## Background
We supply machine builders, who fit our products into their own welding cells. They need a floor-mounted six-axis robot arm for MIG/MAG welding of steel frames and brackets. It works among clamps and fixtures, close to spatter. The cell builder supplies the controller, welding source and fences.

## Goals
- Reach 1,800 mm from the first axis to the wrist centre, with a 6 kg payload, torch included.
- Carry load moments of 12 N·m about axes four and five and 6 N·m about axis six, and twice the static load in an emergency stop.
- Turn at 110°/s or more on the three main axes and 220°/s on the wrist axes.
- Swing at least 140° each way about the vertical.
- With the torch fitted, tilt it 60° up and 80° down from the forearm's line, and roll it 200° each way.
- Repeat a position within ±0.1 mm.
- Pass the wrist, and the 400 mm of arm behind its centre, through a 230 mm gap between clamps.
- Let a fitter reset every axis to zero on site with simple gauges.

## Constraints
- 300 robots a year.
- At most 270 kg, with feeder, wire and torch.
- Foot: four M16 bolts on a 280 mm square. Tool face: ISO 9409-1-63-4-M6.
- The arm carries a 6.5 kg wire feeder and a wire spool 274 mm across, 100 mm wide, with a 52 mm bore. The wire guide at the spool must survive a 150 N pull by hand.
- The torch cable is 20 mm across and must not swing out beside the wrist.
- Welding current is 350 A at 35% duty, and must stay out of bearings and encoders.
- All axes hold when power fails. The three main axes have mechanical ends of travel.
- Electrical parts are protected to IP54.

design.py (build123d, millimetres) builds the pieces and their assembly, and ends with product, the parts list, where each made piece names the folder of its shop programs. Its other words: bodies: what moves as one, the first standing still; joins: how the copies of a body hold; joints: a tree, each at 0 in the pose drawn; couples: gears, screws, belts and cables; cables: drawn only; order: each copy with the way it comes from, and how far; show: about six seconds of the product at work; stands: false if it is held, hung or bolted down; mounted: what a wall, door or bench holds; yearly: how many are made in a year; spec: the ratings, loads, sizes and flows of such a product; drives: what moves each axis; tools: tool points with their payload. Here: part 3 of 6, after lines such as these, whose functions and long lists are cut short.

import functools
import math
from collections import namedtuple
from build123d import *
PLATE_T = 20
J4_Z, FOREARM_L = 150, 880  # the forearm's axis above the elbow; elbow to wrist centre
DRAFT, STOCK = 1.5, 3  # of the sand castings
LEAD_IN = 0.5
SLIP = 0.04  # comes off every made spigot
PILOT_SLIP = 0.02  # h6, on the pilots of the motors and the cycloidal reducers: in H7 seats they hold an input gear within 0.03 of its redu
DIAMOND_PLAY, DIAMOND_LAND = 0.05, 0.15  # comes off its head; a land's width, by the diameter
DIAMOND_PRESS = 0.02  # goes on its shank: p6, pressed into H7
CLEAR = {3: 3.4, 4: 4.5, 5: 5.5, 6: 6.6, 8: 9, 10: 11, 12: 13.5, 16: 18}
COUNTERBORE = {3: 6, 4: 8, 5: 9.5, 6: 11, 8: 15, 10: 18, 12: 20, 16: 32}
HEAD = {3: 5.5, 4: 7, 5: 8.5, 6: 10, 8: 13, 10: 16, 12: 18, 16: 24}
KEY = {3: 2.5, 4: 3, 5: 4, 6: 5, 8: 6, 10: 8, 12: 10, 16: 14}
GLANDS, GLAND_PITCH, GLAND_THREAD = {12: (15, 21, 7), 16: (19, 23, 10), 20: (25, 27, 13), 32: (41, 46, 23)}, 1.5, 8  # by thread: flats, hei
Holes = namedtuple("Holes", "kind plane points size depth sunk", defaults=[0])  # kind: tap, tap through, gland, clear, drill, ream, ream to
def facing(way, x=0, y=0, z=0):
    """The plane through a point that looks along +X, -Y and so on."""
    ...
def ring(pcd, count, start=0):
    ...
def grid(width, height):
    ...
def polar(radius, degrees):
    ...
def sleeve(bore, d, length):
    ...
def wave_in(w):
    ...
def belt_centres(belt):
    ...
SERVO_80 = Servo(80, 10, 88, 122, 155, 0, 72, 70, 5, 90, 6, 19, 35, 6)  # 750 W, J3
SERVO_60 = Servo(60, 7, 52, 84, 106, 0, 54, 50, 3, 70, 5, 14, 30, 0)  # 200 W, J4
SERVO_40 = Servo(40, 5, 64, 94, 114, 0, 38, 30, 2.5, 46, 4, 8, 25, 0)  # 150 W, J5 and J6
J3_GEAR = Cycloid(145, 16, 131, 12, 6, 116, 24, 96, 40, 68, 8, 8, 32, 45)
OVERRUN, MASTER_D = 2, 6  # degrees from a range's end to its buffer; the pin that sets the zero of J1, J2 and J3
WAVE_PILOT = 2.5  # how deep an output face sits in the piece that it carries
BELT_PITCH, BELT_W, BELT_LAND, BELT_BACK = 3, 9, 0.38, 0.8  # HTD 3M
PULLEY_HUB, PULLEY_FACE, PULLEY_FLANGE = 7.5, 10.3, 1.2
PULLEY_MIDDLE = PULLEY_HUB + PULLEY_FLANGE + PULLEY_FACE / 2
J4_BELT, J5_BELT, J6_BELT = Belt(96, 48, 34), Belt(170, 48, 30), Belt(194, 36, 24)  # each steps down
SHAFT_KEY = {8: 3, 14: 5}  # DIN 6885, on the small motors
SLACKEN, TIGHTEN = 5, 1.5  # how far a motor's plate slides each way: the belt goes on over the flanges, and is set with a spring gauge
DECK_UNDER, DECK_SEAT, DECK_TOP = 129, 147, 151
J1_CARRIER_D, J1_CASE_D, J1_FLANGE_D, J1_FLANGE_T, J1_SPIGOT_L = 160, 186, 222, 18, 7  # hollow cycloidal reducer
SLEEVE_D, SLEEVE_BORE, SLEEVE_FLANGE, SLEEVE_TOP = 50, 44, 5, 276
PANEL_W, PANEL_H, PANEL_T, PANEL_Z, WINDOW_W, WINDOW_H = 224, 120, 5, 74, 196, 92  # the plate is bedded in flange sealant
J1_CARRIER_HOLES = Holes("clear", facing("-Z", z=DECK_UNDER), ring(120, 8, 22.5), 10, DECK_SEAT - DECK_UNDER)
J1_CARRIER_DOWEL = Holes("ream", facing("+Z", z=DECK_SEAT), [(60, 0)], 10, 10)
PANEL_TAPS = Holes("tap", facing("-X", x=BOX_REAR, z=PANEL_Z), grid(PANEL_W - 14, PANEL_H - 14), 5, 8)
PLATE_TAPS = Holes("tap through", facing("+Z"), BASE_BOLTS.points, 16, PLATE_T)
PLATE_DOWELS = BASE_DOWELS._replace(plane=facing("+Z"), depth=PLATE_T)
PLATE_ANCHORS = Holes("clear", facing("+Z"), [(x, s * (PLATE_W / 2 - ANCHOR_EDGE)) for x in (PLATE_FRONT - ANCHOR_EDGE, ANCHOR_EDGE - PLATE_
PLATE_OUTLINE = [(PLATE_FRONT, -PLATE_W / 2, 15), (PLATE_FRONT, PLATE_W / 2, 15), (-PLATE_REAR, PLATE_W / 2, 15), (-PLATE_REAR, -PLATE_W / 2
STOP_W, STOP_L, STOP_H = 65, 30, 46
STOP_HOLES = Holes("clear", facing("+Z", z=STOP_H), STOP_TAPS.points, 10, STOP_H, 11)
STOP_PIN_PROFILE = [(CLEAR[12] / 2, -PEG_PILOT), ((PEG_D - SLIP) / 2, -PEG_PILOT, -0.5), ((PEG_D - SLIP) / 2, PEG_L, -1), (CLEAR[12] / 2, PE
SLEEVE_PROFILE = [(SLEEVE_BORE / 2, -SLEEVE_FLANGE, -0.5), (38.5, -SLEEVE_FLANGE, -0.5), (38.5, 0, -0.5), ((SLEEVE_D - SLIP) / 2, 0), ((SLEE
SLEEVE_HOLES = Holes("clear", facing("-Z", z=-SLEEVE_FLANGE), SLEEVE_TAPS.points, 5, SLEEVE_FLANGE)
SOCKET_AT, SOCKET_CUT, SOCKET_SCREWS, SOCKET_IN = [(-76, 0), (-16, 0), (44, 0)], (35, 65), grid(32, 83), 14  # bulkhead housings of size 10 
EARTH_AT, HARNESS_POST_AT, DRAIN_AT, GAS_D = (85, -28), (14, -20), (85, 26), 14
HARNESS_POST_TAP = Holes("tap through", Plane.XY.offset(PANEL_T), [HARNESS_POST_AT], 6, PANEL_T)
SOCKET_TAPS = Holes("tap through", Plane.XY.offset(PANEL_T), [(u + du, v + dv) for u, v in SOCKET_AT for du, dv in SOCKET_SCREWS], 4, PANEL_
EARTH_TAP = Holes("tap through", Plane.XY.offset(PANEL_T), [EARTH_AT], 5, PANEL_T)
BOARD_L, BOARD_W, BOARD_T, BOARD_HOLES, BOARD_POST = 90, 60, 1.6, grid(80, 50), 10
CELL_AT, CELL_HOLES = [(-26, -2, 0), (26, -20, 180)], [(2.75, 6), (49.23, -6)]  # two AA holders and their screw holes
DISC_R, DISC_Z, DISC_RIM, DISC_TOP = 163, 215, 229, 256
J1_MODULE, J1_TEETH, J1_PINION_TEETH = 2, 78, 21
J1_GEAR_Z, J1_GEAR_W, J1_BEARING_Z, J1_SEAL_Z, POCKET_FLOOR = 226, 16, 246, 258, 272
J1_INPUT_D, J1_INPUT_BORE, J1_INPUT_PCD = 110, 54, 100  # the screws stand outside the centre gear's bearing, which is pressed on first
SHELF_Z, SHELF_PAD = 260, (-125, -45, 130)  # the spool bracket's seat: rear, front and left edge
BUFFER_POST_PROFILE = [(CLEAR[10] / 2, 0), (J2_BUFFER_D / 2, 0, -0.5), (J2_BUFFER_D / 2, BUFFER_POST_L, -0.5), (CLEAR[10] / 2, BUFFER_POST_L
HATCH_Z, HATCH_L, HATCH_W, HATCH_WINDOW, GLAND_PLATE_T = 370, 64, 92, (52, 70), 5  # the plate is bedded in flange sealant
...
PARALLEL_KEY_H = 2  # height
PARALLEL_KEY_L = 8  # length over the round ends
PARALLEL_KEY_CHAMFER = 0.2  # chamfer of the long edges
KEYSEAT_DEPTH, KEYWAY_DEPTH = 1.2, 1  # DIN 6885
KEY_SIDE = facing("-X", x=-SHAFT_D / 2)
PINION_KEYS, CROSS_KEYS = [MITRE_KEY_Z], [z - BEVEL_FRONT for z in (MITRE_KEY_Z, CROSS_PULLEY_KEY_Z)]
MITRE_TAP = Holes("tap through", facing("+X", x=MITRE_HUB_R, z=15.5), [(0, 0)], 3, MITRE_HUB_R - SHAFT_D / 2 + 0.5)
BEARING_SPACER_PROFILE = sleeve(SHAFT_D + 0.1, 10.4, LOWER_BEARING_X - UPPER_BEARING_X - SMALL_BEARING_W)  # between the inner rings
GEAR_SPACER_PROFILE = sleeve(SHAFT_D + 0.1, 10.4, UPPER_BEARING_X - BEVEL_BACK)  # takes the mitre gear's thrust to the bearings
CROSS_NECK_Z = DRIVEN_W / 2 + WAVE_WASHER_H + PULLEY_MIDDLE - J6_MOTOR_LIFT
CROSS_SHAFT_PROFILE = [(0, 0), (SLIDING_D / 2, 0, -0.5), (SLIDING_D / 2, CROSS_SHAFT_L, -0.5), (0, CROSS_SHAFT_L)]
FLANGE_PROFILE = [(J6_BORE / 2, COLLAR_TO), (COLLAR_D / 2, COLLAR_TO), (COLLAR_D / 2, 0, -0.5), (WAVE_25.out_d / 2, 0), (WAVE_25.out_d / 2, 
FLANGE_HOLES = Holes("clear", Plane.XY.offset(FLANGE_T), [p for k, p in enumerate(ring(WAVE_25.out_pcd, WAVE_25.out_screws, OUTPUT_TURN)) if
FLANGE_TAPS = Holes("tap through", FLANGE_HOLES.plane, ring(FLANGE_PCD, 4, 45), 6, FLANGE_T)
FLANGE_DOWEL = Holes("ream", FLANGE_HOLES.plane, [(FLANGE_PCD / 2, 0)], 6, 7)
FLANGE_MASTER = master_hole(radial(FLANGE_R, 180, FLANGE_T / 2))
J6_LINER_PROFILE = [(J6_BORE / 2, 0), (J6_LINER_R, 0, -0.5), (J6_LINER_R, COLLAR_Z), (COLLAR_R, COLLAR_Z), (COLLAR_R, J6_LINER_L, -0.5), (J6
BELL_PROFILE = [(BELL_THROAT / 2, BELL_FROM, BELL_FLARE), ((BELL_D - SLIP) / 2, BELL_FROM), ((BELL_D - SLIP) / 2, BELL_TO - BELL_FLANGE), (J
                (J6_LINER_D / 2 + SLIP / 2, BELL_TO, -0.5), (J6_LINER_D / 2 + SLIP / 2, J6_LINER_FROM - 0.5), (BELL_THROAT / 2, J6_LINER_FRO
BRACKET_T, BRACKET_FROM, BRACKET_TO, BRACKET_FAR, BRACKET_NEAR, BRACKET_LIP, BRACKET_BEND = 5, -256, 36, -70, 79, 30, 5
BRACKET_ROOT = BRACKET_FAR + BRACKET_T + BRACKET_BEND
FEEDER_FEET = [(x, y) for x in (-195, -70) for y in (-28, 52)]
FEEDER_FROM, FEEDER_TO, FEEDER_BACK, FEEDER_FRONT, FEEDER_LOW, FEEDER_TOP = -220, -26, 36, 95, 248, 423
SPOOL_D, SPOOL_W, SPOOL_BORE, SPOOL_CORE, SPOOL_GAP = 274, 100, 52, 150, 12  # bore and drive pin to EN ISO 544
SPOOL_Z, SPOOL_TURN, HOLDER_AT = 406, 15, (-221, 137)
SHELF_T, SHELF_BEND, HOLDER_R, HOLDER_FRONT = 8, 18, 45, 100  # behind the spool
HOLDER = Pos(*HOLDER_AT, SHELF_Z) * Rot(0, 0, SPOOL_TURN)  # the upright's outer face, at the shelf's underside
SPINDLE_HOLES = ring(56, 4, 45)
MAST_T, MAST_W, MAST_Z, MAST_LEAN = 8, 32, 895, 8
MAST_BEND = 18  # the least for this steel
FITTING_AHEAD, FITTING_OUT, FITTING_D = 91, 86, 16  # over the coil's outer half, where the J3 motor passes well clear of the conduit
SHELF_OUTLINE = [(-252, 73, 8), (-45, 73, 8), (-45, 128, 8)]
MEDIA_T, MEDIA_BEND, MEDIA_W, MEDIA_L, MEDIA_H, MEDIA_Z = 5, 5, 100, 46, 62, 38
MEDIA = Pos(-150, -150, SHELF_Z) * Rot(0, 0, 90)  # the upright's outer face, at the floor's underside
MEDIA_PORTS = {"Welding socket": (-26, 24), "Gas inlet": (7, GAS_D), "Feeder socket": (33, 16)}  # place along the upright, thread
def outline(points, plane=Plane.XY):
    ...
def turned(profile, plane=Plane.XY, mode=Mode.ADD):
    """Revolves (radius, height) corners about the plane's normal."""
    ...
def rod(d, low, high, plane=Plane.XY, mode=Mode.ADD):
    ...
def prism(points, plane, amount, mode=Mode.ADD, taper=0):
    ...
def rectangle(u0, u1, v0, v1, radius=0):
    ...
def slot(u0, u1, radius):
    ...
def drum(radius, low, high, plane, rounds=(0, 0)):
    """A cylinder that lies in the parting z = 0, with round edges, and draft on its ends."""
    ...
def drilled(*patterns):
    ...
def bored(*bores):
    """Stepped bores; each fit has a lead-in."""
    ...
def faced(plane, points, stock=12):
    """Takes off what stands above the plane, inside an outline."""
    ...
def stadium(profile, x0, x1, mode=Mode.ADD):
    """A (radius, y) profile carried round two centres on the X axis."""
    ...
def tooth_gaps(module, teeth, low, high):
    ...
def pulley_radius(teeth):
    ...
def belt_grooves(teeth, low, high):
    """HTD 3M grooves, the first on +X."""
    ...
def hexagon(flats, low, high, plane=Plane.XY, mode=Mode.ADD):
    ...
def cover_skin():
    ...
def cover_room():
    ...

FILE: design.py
def make_rear_cover():
    with BuildPart() as cover:
        add(cover_skin())
        add(cover_room(), mode=Mode.SUBTRACT)
        faced(COVER_DOWEL_HOLES.plane, rectangle(-100, 100, -160, 70))
        faced(TAIL, rectangle(-100, 100, -70, 70))
        prism(rectangle(-VENT_WINDOW[0] / 2, VENT_WINDOW[0] / 2, VENT_DROP - VENT_WINDOW[1] / 2, VENT_DROP + VENT_WINDOW[1] / 2, 8), TAIL, -14, Mode.SUBTRACT)
        drilled(COVER_TIE_HOLES._replace(depth=14), COVER_DOWEL_HOLES, J3_LEAD_EXIT)
    return cover.part


@functools.cache
def side_arm_skin():
    with BuildPart() as skin:
        turned([(0, SIDE_REAR - SPIGOT_L - 4), (SPIGOT_R + STOCK, SIDE_REAR - SPIGOT_L - 2), (SPIGOT_R + STOCK, SIDE_REAR - 3), (ROLL_R, SIDE_REAR - 2), (ROLL_R, NOSE_X + ROLL_R, ROLL_R - 1), (0, NOSE_X + ROLL_R)], facing("+X"))
        stadium([(0, SIDE_RIM - 4), (SIDE_R, SIDE_RIM - 2), (SIDE_R, SIDE_INNER - 1.5, 7), (0, SIDE_INNER)], NECK_REAR, 0)
        stadium([(0, SIDE_INNER - 20), (SIDE_R - 0.5, SIDE_INNER - 20), (SIDE_R - 0.5, 6, 30), (0, 7)], NECK_REAR, NECK_FRONT)
        add(drum(45, SIDE_INNER - 6, J5_SEAT_Y + 3.5, facing("+Y")))
    return skin.part


@functools.cache
def side_arm_room():
    with BuildPart() as room:
        inner = ROLL_R - SIDE_WALL
        turned([(0, SIDE_REAR - SPIGOT_L - 5), (SIDE_CORE_R, SIDE_REAR - SPIGOT_L - 5), (SIDE_CORE_R, SIDE_REAR + SIDE_FLANGE_T), (inner, SIDE_REAR + SIDE_FLANGE_T + 4, 5), (inner, NOSE_X + inner, inner - 1), (0, NOSE_X + inner)], facing("+X"))
        stadium([(0, SIDE_INNER), (SIDE_R - 7, SIDE_INNER, 3), (SIDE_R - 7, 0, 24), (0, 0)], NECK_REAR, NECK_FRONT)
        stadium([(0, SIDE_RIM - 5), (SIDE_POCKET_R, SIDE_RIM - 5), (SIDE_POCKET_R, SIDE_FLOOR - STOCK, 2), (0, SIDE_FLOOR - STOCK)], NECK_REAR, 0)
        prism(rectangle(J6_MOTOR_X - 25, J5_MOTOR_X + 27, -24, 24, 5), facing("-Y", y=SIDE_INNER + 2), 20)  # the motors' window
        prism(rectangle(-145, -56, -34, 34, 12), facing("-Y", y=SIDE_INNER - 7), 12)
        for y, z in SIDE_SCREWS.points:  # bosses that reach the wall
            prism(slot(0, 8, 8.5), Plane(SIDE_SCREWS.plane.location * Pos(y, z) * Rot(0, 0, math.degrees(math.atan2(z, y)))), -SIDE_SCREWS.depth, Mode.SUBTRACT)
    return room.part


def make_side_arm():
    with BuildPart() as arm:
        add(side_arm_skin())
        add(side_arm_room(), mode=Mode.SUBTRACT)
        end, radius = SIDE_REAR - SPIGOT_L, SPIGOT_R
        turned([(0, end - 6), (0, end), (radius, end, -LEAD_IN), (radius, SIDE_REAR), (60, SIDE_REAR), (60, end - 6)], facing("+X"), Mode.SUBTRACT)
        faced(SIDE_COVER_TAPS.plane, rectangle(-310, 60, -60, 60))
        prism(slot(NECK_REAR, SIDE_FLOOR_TO, SIDE_POCKET_R - 1), SIDE_FLOOR_TAPS.plane, 6, Mode.SUBTRACT)
        bored(J5_BORE)
        drilled(J5_TAPS, SIDE_FLOOR_TAPS, SIDE_COVER_TAPS, SIDE_SCREWS, SIDE_DOWEL, SIDE_MASTER)
    return arm.part


@functools.cache
def wrist_skin():
    with BuildPart() as skin:
        add(drum(KNUCKLE_R, KNUCKLE_SKIRT - 3.5, KNUCKLE_FACE + 3.5, facing("+Y"), (0, 6)))
        add(drum(HOUSING_R, LID_TOP - 1.5, LID_X + 3.5, facing("+X"), (3, 0)))
        for way in (1, -1):  # the leg between them
            prism(rectangle(8, LID_X + 1, -50, KNUCKLE_FACE, 4), Plane.XY, 22 * way, taper=DRAFT)
    return skin.part


def make_wrist_body():
    with BuildPart() as body:
        add(wrist_skin())
        faced(LID, rectangle(-70, 70, -70, 70))
        faced(KNUCKLE_BORE.plane, rectangle(-60, 60, -60, 60))
        bored(KNUCKLE_BORE, KNUCKLE_CAP_SEAT, CROSS_BEARING_BORE, LID_SEAL_BORE, BEVEL_SHAFT_BORE)
        prism(slot(0, CHAMBER_SHIFT, CHAMBER_R), KNUCKLE_HOLES.plane, BEVEL_Y - BEVEL_BACK - KNUCKLE_FACE, Mode.SUBTRACT)
        drilled(KNUCKLE_HOLES, KNUCKLE_CAP_TAPS, LID_TAPS, LID_DOWELS, RETAINER_TAPS, KNUCKLE_MASTER)
    return body.part


# ================================================================ turned pieces, each about Z
def turned_piece(profile, *patterns):
    with BuildPart() as piece:
        turned(profile)
        if patterns:
            drilled(*patterns)
    return piece.part


def make_cable_sleeve():
    return turned_piece(SLEEVE_PROFILE, SLEEVE_HOLES)


def make_stop_peg():
    return turned_piece(STOP_PIN_PROFILE)


def make_buffer_post():
    return turned_piece(BUFFER_POST_PROFILE)


def make_centre_gear():
    with BuildPart() as gear:
        turned(J1_GEAR_PROFILE)
        tooth_gaps(J1_MODULE, J1_TEETH, 0, J1_GEAR_W)
        drilled(J1_GEAR_HOLES)
    return gear.part


def make_j1_pinion():
    with BuildPart() as pinion:
        turned(J1_PINION_PROFILE)
        tooth_gaps(J1_MODULE, J1_PINION_TEETH, 0, PINION_W)
        prism(rectangle(0, KEYWAY_TO, -KEYWAY_W / 2, KEYWAY_W / 2), Plane.XY, PINION_L, Mode.SUBTRACT)  # DIN 6885, 8 x 7
        drilled(J1_PINION_TAP)
    return pinion.part


def make_tie_post():
    return turned_piece(TIE_PROFILE, TIE_TAP, TIE_CROSS_HOLE)


def make_loom_spout():
    return turned_piece(SPOUT_PROFILE, SPOUT_HOLES)

def make_j4_adapter():
    return turned_piece(ADAPTER_PROFILE, ADAPTER_HOLES, ADAPTER_TAPS)


def driven_pulley(profile, holes):
    with BuildPart() as pulley:
        turned(profile)
        belt_grooves(J4_BELT.driven, -DRIVEN_PILOT, DRIVEN_WEB)
        drilled(holes)
    return pulley.part


def make_j4_pulley():
    return driven_pulley(J4_PULLEY_PROFILE, J4_PULLEY_HOLES)


def make_j5_pulley():
    return driven_pulley(J5_PULLEY_PROFILE, J5_PULLEY_HOLES)


def make_rear_hub():
    return turned_piece(REAR_HUB_PROFILE, REAR_HUB_HOLES)


def make_torque_tube():
    with BuildPart() as tube:
        rod(TORQUE_TUBE_D, 0, TORQUE_TUBE_TO - TORQUE_TUBE_FROM)
        Hole(TORQUE_TUBE_D / 2 - TORQUE_TUBE_WALL)
    return tube.part


def make_front_hub():
    return turned_piece(FRONT_HUB_PROFILE, FRONT_HUB_TAPS)


def make_j4_liner():
    return turned_piece(LINER_PROFILE)


def make_bearing_ring():
    return turned_piece(RING_PROFILE, RING_HOLES, RING_LOOP_SEAT, RING_MASTER)


def make_roll_barrel():
    return turned_piece(BARREL_PROFILE, BARREL_HOLES, BARREL_TAPS, BARREL_DOWEL, BARREL_MASTER)


def keyseats(heights):
    for z in heights:
        prism(slot_at(0, -z, PARALLEL_KEY_B, 0, PARALLEL_KEY_L - PARALLEL_KEY_B), KEY_SIDE, -KEYSEAT_DEPTH, Mode.SUBTRACT)


def make_cross_shaft():
    with BuildPart() as shaft:
        turned(CROSS_SHAFT_PROFILE)
        keyseats(CROSS_KEYS)
    return shaft.part


def make_j6_pinion():
    with BuildPart() as pinion:
        turned(J6_PINION_PROFILE)
        tooth_gaps(J6_MODULE, J6_PINION_TEETH, J6_PINION_FROM, J6_PINION_TO)
        keyseats(PINION_KEYS)
    return pinion.part


def make_j6_gear():
    with BuildPart() as gear:
        turned(J6_GEAR_PROFILE)
        tooth_gaps(J6_MODULE, J6_TEETH, 0, J6_GEAR_W)
        drilled(J6_GEAR_HOLES)
    return gear.part


def make_bearing_spacer():
    return turned_piece(BEARING_SPACER_PROFILE)


def make_gear_spacer():
    return turned_piece(GEAR_SPACER_PROFILE)


def make_j6_housing():
    with BuildPart() as housing:
        turned(HOUSING_PROFILE)
        bored(PINION_POCKET)
        drilled(HOUSING_HOLES, HOUSING_TAPS, HOUSING_DOWELS, HOUSING_MASTER)
    return housing.part


def make_tool_flange():
    return turned_piece(FLANGE_PROFILE, FLANGE_HOLES, FLANGE_TAPS, FLANGE_DOWEL, FLANGE_MASTER)


def make_j6_liner():
    return turned_piece(J6_LINER_PROFILE)


def make_j6_bell():
    return turned_piece(BELL_PROFILE)


def make_j6_end_ring():
    return turned_piece(END_RING_PROFILE, END_RING_HOLES)


# ================================================================ milled pieces
def make_stop_block():
    with BuildPart() as block:
        prism(rectangle(-STOP_L / 2, STOP_L / 2, -STOP_W / 2, STOP_W / 2, 4), Plane.XY, STOP_H)
        drilled(STOP_HOLES)
    return block.part


def make_side_cover():
    with BuildPart() as cover:
        prism(slot(NECK_REAR, 0, SIDE_R), Plane.XY, SIDE_COVER_T)
        fillet(cover.faces().sort_by(Axis.Z)[-1].edges(), SIDE_COVER_EDGE)
        prism(slot(NECK_REAR, 0, SIDE_POCKET_R), Plane.XY, SIDE_COVER_T - SIDE_COVER_SKIN, Mode.SUBTRACT)
        drilled(SIDE_COVER_HOLES)
    return cover.part


# ================================================================ sheet and plate, each flat on z = 0 unless it is bent
def flat(points, holes=(), windows=()):
    """A blank: its outline, round holes (diameter, places) and other cut-outs."""
    with BuildSketch() as blank:
        add(outline(points))
        for d, places in holes:
            with Locations(*places):
                Circle(d / 2, mode=Mode.SUBTRACT)
        for window in windows:
            add(outline(window), mode=Mode.SUBTRACT)
    return blank.sketch


def plate(blank, thickness, *patterns):
    with BuildPart() as piece:
        extrude(blank, amount=thickness, dir=(0, 0, 1))
        if patterns:
            drilled(*patterns)
    return piece.part


def disc(d):
    return rectangle(-d / 2, d / 2, -d / 2, d / 2, d / 2)


def slot_at(u, v, d, du, dv):
    return rectangle(u - (d + du) / 2, u + (d + du) / 2, v - (d + dv) / 2, v + (d + dv) / 2, d / 2)


def j3_stop_blank():
    """An arc under four of the reducer's screws. Its ends stand back from the pin's path by their buffers."""
    apex = Vector((J3_STOP_PIN.size / 2 + PAD_T) / math.sin(math.radians(J3_STOP_REACH)), 0)
    with BuildSketch() as blank:
        Circle(J3_GEAR.od / 2)
        Circle(J3_STOP_INNER, mode=Mode.SUBTRACT)
        wedge = [apex, *(apex + Vector(polar(J3_GEAR.od, angle)) for angle in (-J3_STOP_REACH, 0, J3_STOP_REACH))]
        Polygon(*wedge, align=None, rotation=J3_GEAR.dowel_at, mode=Mode.INTERSECT)
    return blank.sketch


J3_STOP_HOLES = Holes("clear", Plane.XY.offset(STOP_T), ring(J3_GEAR.pcd, J3_GEAR.screws)[:J3_STOP_SCREWS], J3_GEAR.screw, STOP_T, STOP_T - 8)
J3_STOP_DOWEL = Holes("ream through", J3_STOP_HOLES.plane, [polar(J3_GEAR.pcd / 2, J3_GEAR.dowel_at)], J3_GEAR.screw, STOP_T)


def make_j3_stop():
    return plate(j3_stop_blank(), STOP_T, J3_STOP_HOLES, J3_STOP_DOWEL)


def mounting_plate_blank():
    return flat(PLATE_OUTLINE)


def make_mounting_plate():
    return plate(mounting_plate_blank(), PLATE_T, *(holes._replace(plane=Plane.XY.offset(PLATE_T)) for holes in (PLATE_TAPS, PLATE_DOWELS, PLATE_ANCHORS)))


def connector_plate_blank():
    w, h = SOCKET_CUT
    holes = [(CLEAR[5], PANEL_TAPS.points), (GAS_D + 0.5, [DRAIN_AT])]
    return flat([(u, v, 6) for u, v in grid(PANEL_W, PANEL_H)], holes, [rectangle(u - w / 2, u + w / 2, v - h / 2, v + h / 2, 2) for u, v in SOCKET_AT])


def make_connector_plate():
    return plate(connector_plate_blank(), PANEL_T, SOCKET_TAPS, EARTH_TAP, HARNESS_POST_TAP)


def gland_plate_blank():
    return flat([(u, v, 6) for u, v in grid(HATCH_L, HATCH_W)], [(CLEAR[4], HATCH_TAPS.points)])


def make_gland_plate():
    return plate(gland_plate_blank(), GLAND_PLATE_T, MOTOR_LEAD_EXITS)


def foot_cap_blank():
    return flat(disc(FOOT_CAP_D), [(CLEAR[4], FOOT_CAP_TAPS.points), (GREASE_PORT_D, [(0, 0)])])


def make_foot_cap():
    return plate(foot_cap_blank(), CAP_T)


def head_cap_blank():
    return flat(disc(HEAD_CAP_D), [(CLEAR[4], HEAD_CAP_TAPS.points), (GREASE_PORT_D, [(0, 0)])])


def make_head_cap():
    return plate(head_cap_blank(), CAP_T)


def knuckle_cap_blank():
    return flat(disc(KNUCKLE_CAP_D), [(CLEAR[3], KNUCKLE_CAP_TAPS.points)])


def make_knuckle_cap():
    return plate(knuckle_cap_blank(), CAP_T)


def bearing_retainer_blank():
    reach = RETAINER_SCREWS[0][1]
    lean = (RETAINER_R - RETAINER_EAR_R) / reach
    tip, side = RETAINER_R / lean, RETAINER_R / math.sqrt(1 - lean**2)
    return flat([(side, 0, RETAINER_R), (0, tip, RETAINER_EAR_R), (-side, 0, RETAINER_R), (0, -tip, RETAINER_EAR_R)], [(RETAINER_BORE, [(0, 0)]), (CLEAR[3], RETAINER_SCREWS)])


def make_bearing_retainer():
    return plate(bearing_retainer_blank(), RETAINER_T)


def vent_plate_blank():
    return flat([(u, v + VENT_DROP, 9) for u, v in grid(VENT_W, VENT_H)], [(CLEAR[5], TIE_TAPS.points), (VENT_HOLE_D, VENT_HOLES)])


def make_vent_plate():
    return plate(vent_plate_blank(), VENT_T)


def j4_motor_plate_blank():
    return flat(J4_PLATE_OUTLINE, [(SERVO_60.pilot + 0.3, [(0, 0)])], [slot_at(u, v + (TIGHTEN - SLACKEN) / 2, CLEAR[5], 0, SLACKEN + TIGHTEN) for u, v in J4_PLATE_SLOTS])


def make_j4_motor_plate():
    return plate(j4_motor_plate_blank(), J4_PLATE_T, J4_PLATE_TAPS, JUNCTION_TAPS)


def wrist_motor_plate_blank():
    return flat(WRIST_PLATE_OUTLINE, [(SERVO_40.pilot + 0.3, [(0, 0)])], [slot_at(u + (TIGHTEN - SLACKEN) / 2, v, CLEAR[4], SLACKEN + TIGHTEN, 0) for u, v in WRIST_PLATE_SLOTS])


def make_wrist_motor_plate():
    return plate(wrist_motor_plate_blank(), WRIST_PLATE_T, WRIST_PLATE_TAPS)


def gasket_outline():
    """Follows the cover's rim, in the seam's coordinates, and is open below at the J3 boss."""
    top_y, top_z, side_y, side_z, low_y, low_z, radius = SEAM_ROW
    lean = math.atan2(side_y - low_y, side_z - low_z)
    edge = []
    for inset in (0, COVER_WALL):
        r = radius - inset
        knee = (side_y + r, J4_Z - side_z + r * math.tan(lean / 2))
        foot = J4_Z - 62
        edge.append([(top_y + r, J4_Z - top_z - r, r), (*knee, r), (knee[0] - (foot - knee[1]) * math.tan(lean), foot)])
    u, v = COVER_DOWELS.points[0]
    lug = [(side_y + radius - COVER_WALL, v + 7), (u - 6, v + 7, 3), (u - 6, v - 7, 3), (side_y + radius - COVER_WALL, v - 7)]
    half = [*edge[0], *edge[1][:0:-1], *lug, edge[1][0]]
    return [*half, *[(-u, *rest) for u, *rest in half[::-1]]]


def make_cover_gasket():
    return plate(flat(gasket_outline(), [(COVER_DOWELS.size, COVER_DOWELS.points)]), GASKET_T)


def make_battery_board():
    holders = [tuple((Pos(x, y) * Rot(0, 0, turn) * Pos(*hole)).position)[:2] for x, y, turn in CELL_AT for hole in CELL_HOLES]
    return plate(flat([(u, v, 3) for u, v in grid(BOARD_L, BOARD_W)], [(3.2, BOARD_HOLES), (2.64, holders)]), BOARD_T)


def feeder_bracket_floor():
    pad = FEEDER_PAD[2]
    return flat([(BRACKET_FROM, BRACKET_ROOT), (BRACKET_TO, BRACKET_ROOT), (BRACKET_TO, pad, 10), (FEEDER_TO, pad + 4, 8), (FEEDER_TO, BRACKET_NEAR, 8), (BRACKET_FROM, BRACKET_NEAR, 15)], [(CLEAR[6], FEEDER_PAD_TAPS.points + FEEDER_FEET)])


def feeder_bracket_lip():
    """Seen from the side: x, height."""
    low = BRACKET_T + BRACKET_BEND
    return [(BRACKET_FROM, low), (BRACKET_TO, low), (BRACKET_TO, BRACKET_LIP, 10), (FEEDER_FROM, BRACKET_LIP, 10), (BRACKET_FROM, low + 12, 4)]


def bend_section(thickness, radius, plane):
    """A quarter ring that leaves the floor at the plane's origin and turns up, toward +x."""
    with BuildSketch(plane) as quarter:
        with Locations((0, thickness + radius)):
            Circle(thickness + radius)
            Circle(radius, mode=Mode.SUBTRACT)
        Rectangle(thickness + radius, thickness + radius, align=(Align.MIN, Align.MIN), mode=Mode.INTERSECT)
    return quarter.sketch


def make_feeder_bracket():
    with BuildPart() as bracket:
        extrude(feeder_bracket_floor(), amount=BRACKET_T, dir=(0, 0, 1))
        extrude(bend_section(BRACKET_T, BRACKET_BEND, Plane((BRACKET_FROM, BRACKET_ROOT, 0), (0, -1, 0), (-1, 0, 0))), amount=BRACKET_TO - BRACKET_FROM, dir=(1, 0, 0))
        prism(feeder_bracket_lip(), facing("-Y", y=BRACKET_FAR), -BRACKET_T)
    return bracket.part


def in_holder(x, y):
    place = (HOLDER.inverse() * Pos(x, y)).position
    return place.X, place.Y


def spool_bracket_floor():
    """In the holder's coordinates; the upright stands on y = 0."""
    root = -SHELF_T - SHELF_BEND
    corners = [(*in_holder(x, y), r) for x, y, r in SHELF_OUTLINE]
    return flat([*corners, (HOLDER_FRONT, root - 8, 4), (HOLDER_FRONT, root), (-HOLDER_R, root)], [(CLEAR[8], [in_holder(*p) for p in SHELF_TAPS.points])])


def spool_bracket_upright():
    low, high = SHELF_T + SHELF_BEND, SPOOL_Z - SHELF_Z
    corners = [(-HOLDER_R, low), (HOLDER_FRONT, low), (HOLDER_FRONT, low + 24, 10), (30, high + HOLDER_R, 40), (-HOLDER_R, high + HOLDER_R, HOLDER_R)]
    return flat(corners, [(CLEAR[8], [(u, high + v) for u, v in SPINDLE_HOLES])])


def make_spool_bracket():
    with BuildPart() as bracket:
        extrude(spool_bracket_floor(), amount=SHELF_T, dir=(0, 0, 1))
        extrude(bend_section(SHELF_T, SHELF_BEND, facing("+X", -HOLDER_R, -SHELF_T - SHELF_BEND)), amount=HOLDER_R + HOLDER_FRONT, dir=(1, 0, 0))
        extrude(Plane.XZ * spool_bracket_upright(), amount=SHELF_T, dir=(0, -1, 0))
    return bracket.part


def media_bracket_floor():
    root, half = -MEDIA_T - MEDIA_BEND, MEDIA_W / 2
    screws = [tuple((MEDIA.inverse() * Pos(*point)).position)[:2] for point in MEDIA_TAPS.points]
    return flat([(-half, root), (-half, -22, 6), (5, -MEDIA_L, 10), (half, -MEDIA_L, 6), (half, root)], [(CLEAR[8], screws)])


def media_bracket_upright():
    low, half = MEDIA_T + MEDIA_BEND, MEDIA_W / 2
    return flat([(-half, low), (half, low), (half, MEDIA_H, 8), (-half, MEDIA_H, 8)], [(d + 0.5, [(u, MEDIA_Z)]) for u, d in MEDIA_PORTS.values()])


def make_media_bracket():
    with BuildPart() as bracket:
        extrude(media_bracket_floor(), amount=MEDIA_T, dir=(0, 0, 1))
        extrude(bend_section(MEDIA_T, MEDIA_BEND, facing("+X", -MEDIA_W / 2, -MEDIA_T - MEDIA_BEND)), amount=MEDIA_W, dir=(1, 0, 0))
        extrude(Plane.XZ * media_bracket_upright(), amount=MEDIA_T, dir=(0, -1, 0))
    return bracket.part


MAST_ROOT = MAST_Z - SPOOL_Z - MAST_T - MAST_BEND  # where the head's bend begins


def mast_edge(side, height):
    return side * MAST_W / 2 - height * math.tan(math.radians(MAST_LEAN)), height


def mast_bar():
    """From the spindle: x toward the robot's rear, y up. Behind the spool it widens to a foot."""
    waist = SPOOL_D / 2
    foot = [(-HOLDER_R, 44, 30), (-HOLDER_R, -HOLDER_R, HOLDER_R), (HOLDER_R, -HOLDER_R, HOLDER_R), (HOLDER_R, 24, 30)]
    return flat([*foot, (*mast_edge(1, waist), 60), mast_edge(1, MAST_ROOT), mast_edge(-1, MAST_ROOT), (*mast_edge(-1, waist), 60)], [(CLEAR[8], SPINDLE_HOLES)])


def mast_head():
    """Seen from below: x, and the way out over the spool."""
    low, x, out, r = MAST_T + MAST_BEND, -FITTING_AHEAD, FITTING_OUT + SHELF_T + MAST_T, FITTING_D + 1
    front, rear = (mast_edge(side, MAST_ROOT)[0] for side in (-1, 1))
    return flat([(front, low), (rear, low), (x + r, out - 6, 8), (x + r, out + r, r), (x - r, out + r, r), (x - r, out - 8, 12)], [(FITTING_D + 0.5, [(x, out)])])


def make_mast():
    with BuildPart() as mast:
        extrude(mast_bar(), amount=MAST_T, dir=(0, 0, 1))
        extrude(bend_section(MAST_T, MAST_BEND, facing("+X", *mast_edge(-1, MAST_ROOT))), amount=MAST_W, dir=(1, 0, 0))
        extrude(Plane.XZ.offset(SPOOL_Z - MAST_Z) * mast_head(), amount=MAST_T, dir=(0, -1, 0))
    return mast.part


def make_cable_loop():
    with BuildPart() as loop:
        with BuildLine() as path:
            FilletPolyline(*LOOP_PATH, radius=LOOP_RADII)
        with BuildSketch(Plane(LOOP_PATH[0])):
            Circle(LOOP_D / 2)
        sweep(path=path.wire())
    return loop.part


# ================================================================ bought parts
def fastener(standard, size, length):
    """Its seat on z = 0, the shank toward -Z."""
    r, tip = size / 2, -min(0.12 * size, 0.6)
    heads = {
        "ISO4762": [(r, 0), (HEAD[size] / 2, 0), (HEAD[size] / 2, size, -0.1 * size), (0, size)],
        "ISO7380": [(r, 0), (0.95 * size, 0), (0.95 * size, 0.1 * size), (0.8 * size, 0.35 * size), (0.4 * size, 0.55 * size), (0, 0.55 * size)],
        "ISO4026": [(r, 0), (0, 0)],
    }
    top = heads[standard][-1][1]
    with BuildPart() as screw:
        turned([(0, -length), (r, -length, tip), *heads[standard]])
        hexagon(KEY[size] if standard == "ISO4762" else size / 2, top - 0.45 * size, top, mode=Mode.SUBTRACT)
    return screw.part


def washer(size):
    return turned_piece(rectangle(*{5: (2.65, 5, 0, 1), 6: (3.2, 6, 0, 1.6), 8: (4.2, 8, 0, 1.6), 10: (5.25, 10, 0, 2), 16: (8.5, 15, 0, 3)}[size]))


def nut(size):
    with BuildPart() as body:
        hexagon(1.6 * size, 0, 0.94 * size)
        Hole(size / 2)
    return body.part


def dowel(d, length):
    return turned_piece([(0, 0), (d / 2, 0, -0.1 * d), (d / 2, length, -0.1 * d), (0, length)])


def diamond_pin(d, shank, head):
    """A round shank from z = 0, and a head whose two lands look along Y."""
    r, tight, land = (d - DIAMOND_PLAY) / 2, (d + DIAMOND_PRESS) / 2, DIAMOND_LAND * d / 2
    flank = math.sqrt(r**2 - land**2)
    with BuildPart() as pin:
        turned([(0, 0), (tight, 0, -0.1 * d), (tight, shank), (r, shank), (r, shank + head, -0.1 * d), (0, shank + head)])
        for side in (1, -1):
            prism([(side * u, v) for u, v in ((land, flank), (0.35 * d, 0), (land, -flank), (land, -d), (d, -d), (d, d), (land, d))], Plane.XY.offset(shank), head, Mode.SUBTRACT)
    return pin.part


def o_ring(bore, cord):
    with BuildPart() as seal:
        Torus((bore + cord) / 2, cord / 2)
    return seal.part


def shaft_seal(d, od, w):
    r, h = d / 2, (od - d) / 2
    case = [(0.93, 0), (1, 0.1), (1, 0.9), (0.93, 1), (0.76, 1), (0.72, 0.95), (0.72, 0.28)]
    lip = [(0.3, 0.28), (0.25, 0.42), (0.3, 0.56), (0.3, 0.76), (0.36, 0.8), (0.36, 0.88), (0.3, 0.95), (0.23, 0.95), (0, 0.72), (0.205, 0.28), (0.22, 0)]
    return turned_piece([*[(r + a * h, b * w) for a, b in case], *[(r + a * w, b * w) for a, b in lip]])


def thin_bearing_ring(bore, outer):
    """Of the 60 x 78 x 10 bearing."""
    with BuildPart() as race:
        turned(rectangle(bore / 2, outer / 2, 0, 10, -0.4))
        with Locations((0, 0, 5)):
            Torus(34.5, 2.34, mode=Mode.SUBTRACT)
    return race.part


def make_thin_bearing_balls():
    with BuildPart() as balls:
        turned(rectangle(33.7, 35.3, 4.1, 7.7))
        with Locations((0, 0, 5)), PolarLocations(34.5, 28):
            Sphere(2.25)
    return balls.part

def make_small_bearing_outer():
    return turned_piece([(5.5, 0), (SMALL_BEARING_D / 2, 0, -0.3), (SMALL_BEARING_D / 2, SMALL_BEARING_W, -0.3), (5.5, SMALL_BEARING_W)])


def make_small_bearing_inner():
    return turned_piece(rectangle(SHAFT_D / 2, 5.3, 0, SMALL_BEARING_W))


def wave_washer(bore, outside, sheet):
    """Three waves, at its working height."""
    wave = (WAVE_WASHER_H - sheet) / 2
    rims = [Edge.make_spline([(*polar(d / 2, a), wave + wave * math.cos(math.radians(3 * a))) for a in range(0, 360, 10)], periodic=True) for d in (bore, outside)]
    with BuildPart() as washer:
        extrude(Face.make_surface_from_curves(*rims), amount=sheet, dir=(0, 0, 1))
    return washer.part


def make_mitre_shim():
    return turned_piece(sleeve(SHAFT_D + 0.05, SHIM_D, SHIM_T))


def make_parallel_key_key():
    with BuildPart() as key:
        with BuildSketch():
            SlotOverall(PARALLEL_KEY_L, PARALLEL_KEY_B)
        extrude(amount=PARALLEL_KEY_H)
        chamfer(key.faces().sort_by(Axis.Z)[0].edges() + key.faces().sort_by(Axis.Z)[-1].edges(), PARALLEL_KEY_CHAMFER)
    return key.part


PLUGS, PLUG_THREAD = [(30, 42), (20, 26)], 9  # power and encoder: the thread, and the cable's height
CAP_EYE_D = 22  # the round recess in the large motors' end caps
BLOCK_PLUG_TAPS = Holes("tap", facing("+X", x=SERVO_80.frame / 2, z=-82), [(7, 0), (-7, 0)], 3, 6)


def servo_section(m):
    """The frame, with its corners cut back for the screws and their driver."""
    half, nook = m.frame / 2, m.pcd / math.sqrt(8) - HEAD[m.screw] / 2 - 0.6
    quarter = [(half, nook, -0.02 * m.frame), (nook, nook, HEAD[m.screw] / 2), (nook, half, -0.02 * m.frame)]
    return [(u * c - v * s, u * s + v * c, r) for c, s in ((1, 0), (0, 1), (-1, 0), (0, -1)) for u, v, r in quarter]


def screw_head(size, plane):
    """A cap screw's head on a bought unit."""
    rod(HEAD[size], -1.5, size, plane)
    hexagon(KEY[size], size / 2, size, plane, Mode.SUBTRACT)


def tie_screws(m, depth):
    """The heads on the back of the square frame."""
    for turn in range(0, 360, 90):
        screw_head(4 if m.brake_d else 3, Plane(Rot(0, 0, turn) * facing("-Z", 0.445 * m.frame, 0.255 * m.frame, -depth).location))


def servo_case(m):
    """The flange's face on z = 0, the shaft toward +Z, the sockets toward +X."""
    with BuildPart() as case:
        prism([(u, v, -0.08 * m.frame) for u, v in grid(m.frame, m.frame)], Plane.XY, -m.flange)
        prism(servo_section(m), Plane.XY, -m.stator)
        rod(m.pilot - PILOT_SLIP, 0, m.pilot_h)
        if m.key:  # cooling flutes, and the groove of the pilot's O-ring
            with Locations((0, 0, -(m.flange + m.stator) / 2)), PolarLocations(m.frame / 2, 4), GridLocations(1, 0.16 * m.frame, 1, 3):
                Box(4, 0.07 * m.frame, 0.7 * (m.stator - m.flange), mode=Mode.SUBTRACT)
            turned(rectangle(m.pilot / 2 - 1.6, m.pilot / 2, 1.2, 3.8), mode=Mode.SUBTRACT)
        if m.brake_d:
            tie_screws(m, m.stator)
        rod(0.5 * m.frame + 1, -m.flange - 4, -m.stator, mode=Mode.SUBTRACT)
        Hole(m.shaft / 2 + 0.2)
        drilled(Holes("clear", Plane.XY, ring(m.pcd, 4, 45), m.screw, m.flange), *[BLOCK_PLUG_TAPS] * (m == SERVO_80))
    return case.part


def servo_rotor(m):
    with BuildPart() as rotor:
        turned([(0, 6 - m.cap), (m.shaft / 2, 6 - m.cap), (m.shaft / 2, m.shaft_l, -0.5), (0, m.shaft_l)])
        rod(0.5 * m.frame, -m.flange - 4.3, 0.3 - m.stator)
        rod(0.6 * m.frame, -m.stator - 8, -m.stator - 12)  # brake disc
        rod(0.6 * m.cap_d, -m.brake - 5, -m.brake - 6)  # code disc
        if m.key:
            prism(rectangle(-m.key / 2, m.key / 2, 0.3 * m.shaft_l, m.shaft_l - 2, m.key / 2), facing("+X"), m.shaft / 2 + 0.4 * m.key - 0.2)
            drilled(Holes("tap", Plane.XY.offset(m.shaft_l), [(0, 0)], m.screw, 2.2 * m.screw))
        else:
            faced(facing("+X", x=m.shaft / 2 - FLAT_DEPTH), rectangle(-5, 5, 5, m.shaft_l))
            key = SHAFT_KEY[m.shaft]
            prism(rectangle(-key / 2, key / 2, 0.4 * m.shaft_l, m.shaft_l - 1, key / 2), facing("+X"), 0.2 - m.shaft / 2 - 0.4 * key)
    return rotor.part


def servo_sockets(m):
    """Height of the power and of the encoder socket."""
    return (-(m.stator + m.brake) / 2, -(m.brake + m.cap) / 2) if m.brake_d else (-0.55 * m.stator, -(m.stator + m.brake) / 2)


def socket_stub(m, socket):
    """The threaded neck that a plug's ring nut goes on."""
    rod(PLUGS[socket][0], 0, m.frame / 2 + 3 + PLUG_THREAD, facing("+X", z=servo_sockets(m)[socket]))


def servo_brake(m):
    with BuildPart() as brake:
        if m.brake_d:
            turned([(0, -m.stator), (m.brake_d / 2 + 4, -m.stator), (m.brake_d / 2 + 4, -m.stator - 8, -2), (m.brake_d / 2, -m.stator - 8), (m.brake_d / 2, -m.brake, 9), (0, -m.brake)])
            prism(rectangle(-22, 22, -22, 22, 4), facing("+X", z=servo_sockets(m)[0]), m.frame / 2 + 3)
            socket_stub(m, 0)
        else:
            prism(servo_section(m), Plane.XY.offset(-m.stator), m.stator - m.brake)
        rod(0.6 * m.frame + 2, -m.stator - 7.7, -m.stator - 12.3, mode=Mode.SUBTRACT)
        rod(m.shaft + 0.4, -m.stator, -m.brake, mode=Mode.SUBTRACT)
        if m == SERVO_80:
            tie_screws(m, m.brake)
    return brake.part


def small_sockets(m):
    return Holes("drill", facing("-Z", z=-m.cap - SMALL_PLUG_BOSS), SMALL_SOCKETS, SMALL_PLUG_THREAD, SMALL_PLUG_NOSE + 0.5)


def servo_encoder(m):
    with BuildPart() as cap:
        turned([(0, -m.brake), (m.cap_d / 2, -m.brake), (m.cap_d / 2, -m.cap, 0.08 * m.cap_d), (0, -m.cap)])
        if m.brake_d:
            prism(rectangle(-14, 14, -14, 14, 3), facing("+X", z=servo_sockets(m)[1]), m.frame / 2 + 3)
            socket_stub(m, 1)
        if m.key:
            rod(CAP_EYE_D, -m.cap, 0.8 - m.cap, mode=Mode.SUBTRACT)
        else:
            prism(slot_at(0, 0, SMALL_PLUG_D + 1, 0, 2 * SMALL_SOCKETS[0][1]), Plane.XY.offset(2 - m.cap), -2 - SMALL_PLUG_BOSS)
            drilled(small_sockets(m))
        rod(0.6 * m.cap_d + 4, -m.brake, 4 - m.cap, mode=Mode.SUBTRACT)
    return cap.part


def angle_plug(d, reach):
    """A keyed round plug on z = 0, with its cable leaving toward -Y."""
    with BuildPart() as plug:
        turned([(0, PLUG_THREAD + 1), (d / 2, PLUG_THREAD + 1), (d / 2, 0), (d / 2 + 2, 0), (d / 2 + 2, 16, -1), (d / 2, 16), (d / 2, reach + d / 2, d / 3), (0, reach + d / 2)])
        turned([(0, 0), (0.42 * d, 0), (0.42 * d, 30), (0.48 * d, 30), (0.48 * d, 42, -1), (0.3 * d, 42), (0.25 * d, 50), (0, 50)], facing("-Y", z=reach))
    return plug.part


def elbow_fitting(thread, nose, d, bore=0):
    """An angled plug or tube fitting: its seat on z = 0, its tail toward +X."""
    tail = facing("+X", z=ELBOW_HIGH)
    with BuildPart() as fitting:
        turned([(0, -nose), (thread / 2, -nose, -0.5), (thread / 2, 0), (d / 2, 0), (d / 2, ELBOW_HIGH + 7, 2), (0, ELBOW_HIGH + 7)])
        rod(11, 0, ELBOW_REACH, tail)
        if bore:
            rod(bore, -nose, ELBOW_HIGH + bore / 2 + 0.5, mode=Mode.SUBTRACT)
            rod(bore - 0.5, 0, ELBOW_REACH, tail, Mode.SUBTRACT)
    return fitting.part


def gland(size):
    """Its seat on z = 0; the dome nut squeezes a seal onto the cable."""
    flats, height, bore = GLANDS[size]
    with BuildPart() as body:
        turned([(0, -GLAND_THREAD), (size / 2, -GLAND_THREAD, -0.7), (size / 2, 0), (0.46 * flats, 0), (0.46 * flats, height, 0.16 * flats), (0, height)])
        hexagon(flats, 0, 0.24 * height)
        hexagon(flats, 0.3 * height, 0.64 * height)
        Hole(bore / 2)
    return body.part


def make_block_plugs():
    """Power and encoder plug of the 80 frame, side by side on its flank."""
    with BuildPart() as plugs:
        for z, width in zip(servo_sockets(SERVO_80), (26, 20)):
            prism(rectangle(-width / 2, width / 2, -14, 14, 3), facing("+X", x=SERVO_80.frame / 2, z=z), 16)
        prism(rectangle(-11, 11, *servo_sockets(SERVO_80)[::-1]), facing("+X", x=SERVO_80.frame / 2), 4)
        drilled(BLOCK_PLUG_TAPS._replace(kind="clear", plane=BLOCK_PLUG_TAPS.plane.offset(4), depth=4))
    return plugs.part


def cycloid_case(g):
    """The flange's seat on z = 0, the output toward +Z."""
    with BuildPart() as case:
        bore, spigot = g.carrier / 2 + 0.3, (g.spigot - PILOT_SLIP) / 2
        groove = [(spigot, -12), (spigot - 2, -12), (spigot - 2, -8.6), (spigot, -8.6)]
        turned([(bore, -g.spigot_l), (spigot, -g.spigot_l, -1), *groove, (spigot, 0), (g.od / 2, 0, -0.5), (g.od / 2, g.flange, -1), (bore + 8, g.flange), (bore + 8, g.flange + 10, -1), (bore, g.flange + 10)])
        rod(g.carrier + 12.6, -4.3, g.flange - 3.7, mode=Mode.SUBTRACT)  # the main bearings' ring
        drilled(Holes("clear", Plane.XY.offset(g.flange), ring(g.pcd, g.screws), g.screw, g.flange))
        for size, angle in ((g.screw, g.dowel_at), (MASTER_D, g.dowel_at + 180)):
            drilled(Holes("ream through", Plane.XY.offset(g.flange), [polar(g.pcd / 2, angle)], size, g.flange))
    return case.part


def cycloid_carrier(g):
    with BuildPart() as carrier:
        r, bore = (g.carrier - PILOT_SLIP) / 2, g.gear / 2 + 0.3
        groove = [(bore + 7.4, g.out), (bore + 7.4, g.out - 2), (bore + 4, g.out - 2), (bore + 4, g.out)]
        turned([(bore, 1 - g.spigot_l), (r, 1 - g.spigot_l), (r, -4), (r + 6, -4), (r + 6, g.flange - 4), (r, g.flange - 4), (r, g.out, -0.5), *groove, (bore, g.out)])
        drilled(Holes("tap", Plane.XY.offset(g.out), ring(g.out_pcd, g.out_screws), g.out_screw, 2 * g.out_screw))
        drilled(Holes("ream", Plane.XY.offset(g.out), [polar(g.out_pcd / 2, 180 / g.out_screws)], g.screw, g.screw + 3))
    return carrier.part


def cycloid_input(g, m, gap):
    """In the motor's coordinates; gap is from the motor's face to the reducer's seat."""
    with BuildPart() as gear:
        end, floor = gap + g.out - 10, m.shaft_l + 10
        turned([(m.shaft / 2, 9, -0.5), (g.gear / 2, 9, -0.5), (g.gear / 2, end, -1), (COUNTERBORE[m.screw] / 2, end), (COUNTERBORE[m.screw] / 2, floor), (CLEAR[m.screw] / 2, floor), (CLEAR[m.screw] / 2, m.shaft_l), (m.shaft / 2, m.shaft_l)])
        prism(rectangle(0, m.shaft / 2 + 0.4 * m.key + 0.1, -m.key / 2, m.key / 2), Plane.XY, m.shaft_l, Mode.SUBTRACT)
    return gear.part


J1_TOP = DISC_Z + J1_SPIGOT_L
J1_OUT_TAPS = Holes("tap", facing("-Z", z=DECK_SEAT), J1_CARRIER_HOLES.points, 10, 20)
J1_IN_TAPS = Holes("tap through", facing("+Z", z=J1_GEAR_Z), J1_GEAR_HOLES.points, 4, 12)


def make_j1_reducer_case():
    with BuildPart() as case:
        bore, body, under = J1_CARRIER_D / 2 + 0.3, (J1_CASE_D - PILOT_SLIP) / 2, DISC_Z - J1_FLANGE_T
        groove = [(body, DISC_Z + 1.6), (body - 2, DISC_Z + 1.6), (body - 2, DISC_Z + 5), (body, DISC_Z + 5)]
        turned([(bore, DECK_SEAT + 7), (body, DECK_SEAT + 7, -1), (body, under), (J1_FLANGE_D / 2, under, -1), (J1_FLANGE_D / 2, DISC_Z), (body, DISC_Z), *groove, (body, J1_TOP, -0.5), (bore, J1_TOP)])
        rod(J1_CARRIER_D + 12.6, 174.7, 205.3, mode=Mode.SUBTRACT)
        drilled(J1_CASE_TAPS._replace(kind="clear", plane=facing("-Z", z=under), depth=J1_FLANGE_T), J1_CASE_DOWEL._replace(kind="ream through", plane=facing("-Z", z=under), depth=J1_FLANGE_T))
    return case.part


def make_j1_reducer_carrier():
    r, bore = (J1_CARRIER_D - PILOT_SLIP) / 2, SLEEVE_D / 2 + 1
    groove = [(49.5, DECK_SEAT), (49.5, DECK_SEAT + 2), (52.9, DECK_SEAT + 2), (52.9, DECK_SEAT)]
    recess = [(J1_INPUT_D / 2 + 0.3, J1_TOP), (J1_INPUT_D / 2 + 0.3, J1_GEAR_Z - 12.3), (31.3, J1_GEAR_Z - 12.3), (31.3, 194.7), (bore, 194.7)]
    return turned_piece([(bore, DECK_SEAT), *groove, (r, DECK_SEAT, -0.5), (r, 175), (r + 6, 175), (r + 6, 205), (r, 205), (r, J1_TOP), *recess], J1_OUT_TAPS, J1_CARRIER_DOWEL._replace(plane=J1_OUT_TAPS.plane, depth=11))


def make_j1_reducer_input():
    return turned_piece([(J1_INPUT_BORE / 2, 195), (31, 195), (31, J1_GEAR_Z - 12), (J1_INPUT_D / 2 - SLIP / 2, J1_GEAR_Z - 12), (J1_INPUT_D / 2 - SLIP / 2, J1_GEAR_Z, -0.5), (J1_INPUT_BORE / 2, J1_GEAR_Z)], J1_IN_TAPS)


def wave_out_taps(w):
    return Holes("tap", Plane.XY.offset(w.out_z), ring(w.out_pcd, w.out_screws), w.out_screw, 2.2 * w.out_screw)


def wave_in_taps(w):
    return Holes("tap through", facing("-Z", z=wave_in(w)), ring(w.in_pcd, 6), 3, 5.6)


def wave_housing(w):
    """The flange's seat on z = 0, the output toward +Z."""
    body, top, bore = (w.body - SLIP) / 2, w.out_z - WAVE_PILOT - 0.5, w.shaft / 2 + 0.45
    profile = [(bore, -w.depth), (body, -w.depth, -0.8), (body, 0), (w.od / 2, 0), (w.od / 2, w.flange), (body, w.flange), (body, top, -0.8), (w.out_d / 2 + 0.45, top), (w.out_d / 2 + 0.45, 2), (bore, 2)]
    return turned_piece(profile, Holes("clear", Plane.XY.offset(w.flange), ring(w.pcd, w.screws), w.screw, w.flange))


def wave_output(w):
    return turned_piece([(w.shaft / 2 + 0.45, 2.3), ((w.out_d - SLIP) / 2, 2.3, -0.5), ((w.out_d - SLIP) / 2, w.out_z, -0.5), (w.shaft / 2 + 0.45, w.out_z)], wave_out_taps(w))


def wave_input(w):
    end = (w.in_d - SLIP) / 2
    return turned_piece([(w.bore / 2, wave_in(w)), (end, wave_in(w)), (end, -w.depth - 0.4), (w.shaft / 2, -w.depth - 0.4), (w.shaft / 2, w.out_z + 1, -0.5), (w.bore / 2, w.out_z + 1)], wave_in_taps(w))


def pulley_tap(teeth, bore, hub):
    """For the set screw that holds a keyed pulley endwise: in its hub, or without one between its flanges."""
    radius, z = (hub / 2, PULLEY_HUB / 2) if hub else (pulley_radius(teeth), PULLEY_MIDDLE)
    return Holes("tap through", facing("+X", x=radius, z=z), [(0, 0)], 4, radius - bore / 2 + 1)


def flanged_pulley(teeth, bore, hub):
    """The hub's end on z = 0. Without a hub it has a short neck, which presses the cross shaft's wave washer."""
    r, low = pulley_radius(teeth), PULLEY_HUB + PULLEY_FLANGE
    high, neck = low + PULLEY_FACE, (hub / 2, 0) if hub else (MITRE_HUB_R, CROSS_NECK_Z)
    key, deep = (SHAFT_KEY[bore], 0.4 * SHAFT_KEY[bore] + 0.2) if hub else (PARALLEL_KEY_B, KEYWAY_DEPTH)
    with BuildPart() as pulley:
        turned([(bore / 2, neck[1]), neck, (neck[0], PULLEY_HUB), (r + 2, PULLEY_HUB), (r + 2, low), (r, low), (r, high), (r + 2, high), (r + 2, high + PULLEY_FLANGE), (bore / 2, high + PULLEY_FLANGE)])
        belt_grooves(teeth, low, high)
        prism(rectangle(-bore / 2 - deep, 0, -key / 2, key / 2), Plane.XY, high + PULLEY_FLANGE, Mode.SUBTRACT)
        drilled(pulley_tap(teeth, bore, hub))
    return pulley.part


def belt_point(belt, s, h):
    """The point s along the loop from the top of the driven pulley, h outside the pitch line; the driver lies on +X."""
    r1, r2, c = belt.driven * BELT_PITCH / math.tau, belt.driver * BELT_PITCH / math.tau, belt_centres(belt)
    a = math.asin((r1 - r2) / c)
    run, wrap = c * math.cos(a), r2 * (math.pi - 2 * a)
    if s < run:
        return (r1 + h) * math.sin(a) + s * math.cos(a), (r1 + h) * math.cos(a) - s * math.sin(a)
    if s < run + wrap:
        t = math.pi / 2 - a - (s - run) / r2
        return c + (r2 + h) * math.cos(t), (r2 + h) * math.sin(t)
    if s < 2 * run + wrap:
        s -= run + wrap
        return c + (r2 + h) * math.sin(a) - s * math.cos(a), -(r2 + h) * math.cos(a) - s * math.sin(a)
    t = a - math.pi / 2 - (s - 2 * run - wrap) / r1
    return (r1 + h) * math.cos(t), (r1 + h) * math.sin(t)


def belt_seats(belt):
    """Where the driven pulley and the driver stand in the belt, each with a groove under a tooth and its face's middle on z = 0."""
    c = belt_centres(belt)
    teeth = [belt_point(belt, (k + 0.5) * BELT_PITCH, 0) for k in range(belt.teeth)]
    (x1, y1), (x2, y2) = min(teeth), max(teeth)
    return Rot(0, 0, math.degrees(math.atan2(y1, x1))), Pos(c) * Rot(0, 0, math.degrees(math.atan2(y2, x2 - c)))


def timing_belt(belt):
    tooth = [(-0.9, 0), (-0.55, -1), (0.55, -1), (0.9, 0)]
    inside = [belt_point(belt, (k + 0.5) * BELT_PITCH + u, h - BELT_LAND + 0.03) for k in range(belt.teeth) for u, h in tooth]
    r1, r2, c = belt.driven * BELT_PITCH / math.tau + BELT_BACK, belt.driver * BELT_PITCH / math.tau + BELT_BACK, belt_centres(belt)
    a = math.asin((r1 - r2) / c)
    (x1, y1), (x2, y2) = (r1 * math.sin(a), r1 * math.cos(a)), (c + r2 * math.sin(a), r2 * math.cos(a))
    with BuildPart() as loop:
        with BuildLine() as back:
            Line((x1, y1), (x2, y2))
            ThreePointArc((x2, y2), (c + r2, 0), (x2, -y2))
            Line((x2, -y2), (x1, -y1))
            ThreePointArc((x1, -y1), (-r1, 0), (x1, y1))
        extrude(Pos(0, 0, -BELT_W / 2) * Face(back.wire(), [Wire.make_polygon(inside)]), amount=BELT_W, dir=(0, 0, 1))
    return loop.part


def make_mitre_gear():
    """Module 1; the axes cross at the origin, the hub lies toward +Z."""
    pitch, small = Vector(BEVEL_TEETH / 2, 0, BEVEL_TEETH / 2), 0.74
    up, flank = Vector(1, 0, -1).normalized(), [(0.88, -1.45), (0.86, -0.5), (0.73, 0), (0.3, 1)]
    heel = [pitch + up * h + Vector(0, s * w, 0) for s, side in ((1, flank), (-1, flank[::-1])) for w, h in side]
    tooth = Solid.make_loft([Wire.make_polygon([p * f for p in heel]) for f in (small, 1)], ruled=True)
    root = pitch - up * 1.25
    with BuildPart() as gear:
        turned([(SHAFT_D / 2, BEVEL_FRONT), (root.X * BEVEL_FRONT / root.Z, BEVEL_FRONT), (root.X + 0.1, root.Z + 0.12), (MITRE_HUB_R, 13), (MITRE_HUB_R, BEVEL_BACK - SHIM_T), (SHAFT_D / 2, BEVEL_BACK - SHIM_T)])
        with PolarLocations(0, BEVEL_TEETH):
            add(tooth)
        prism(rectangle(-SHAFT_D / 2 - KEYWAY_DEPTH, 0, -PARALLEL_KEY_B / 2, PARALLEL_KEY_B / 2), Plane.XY, BEVEL_BACK, Mode.SUBTRACT)
        drilled(MITRE_TAP)
    return gear.part


def make_eye_bolt():
    """DIN 580 M12."""
    with BuildPart() as bolt:
        turned([(0, -20.5), (6, -20.5, -1), (6, 0), (15, 0), (15, 4.5), (3.4, 10), (0, 10)])
        with Locations(Location((0, 0, 26), (90, 0, 0))):
            Torus(21, 6)
    return bolt.part
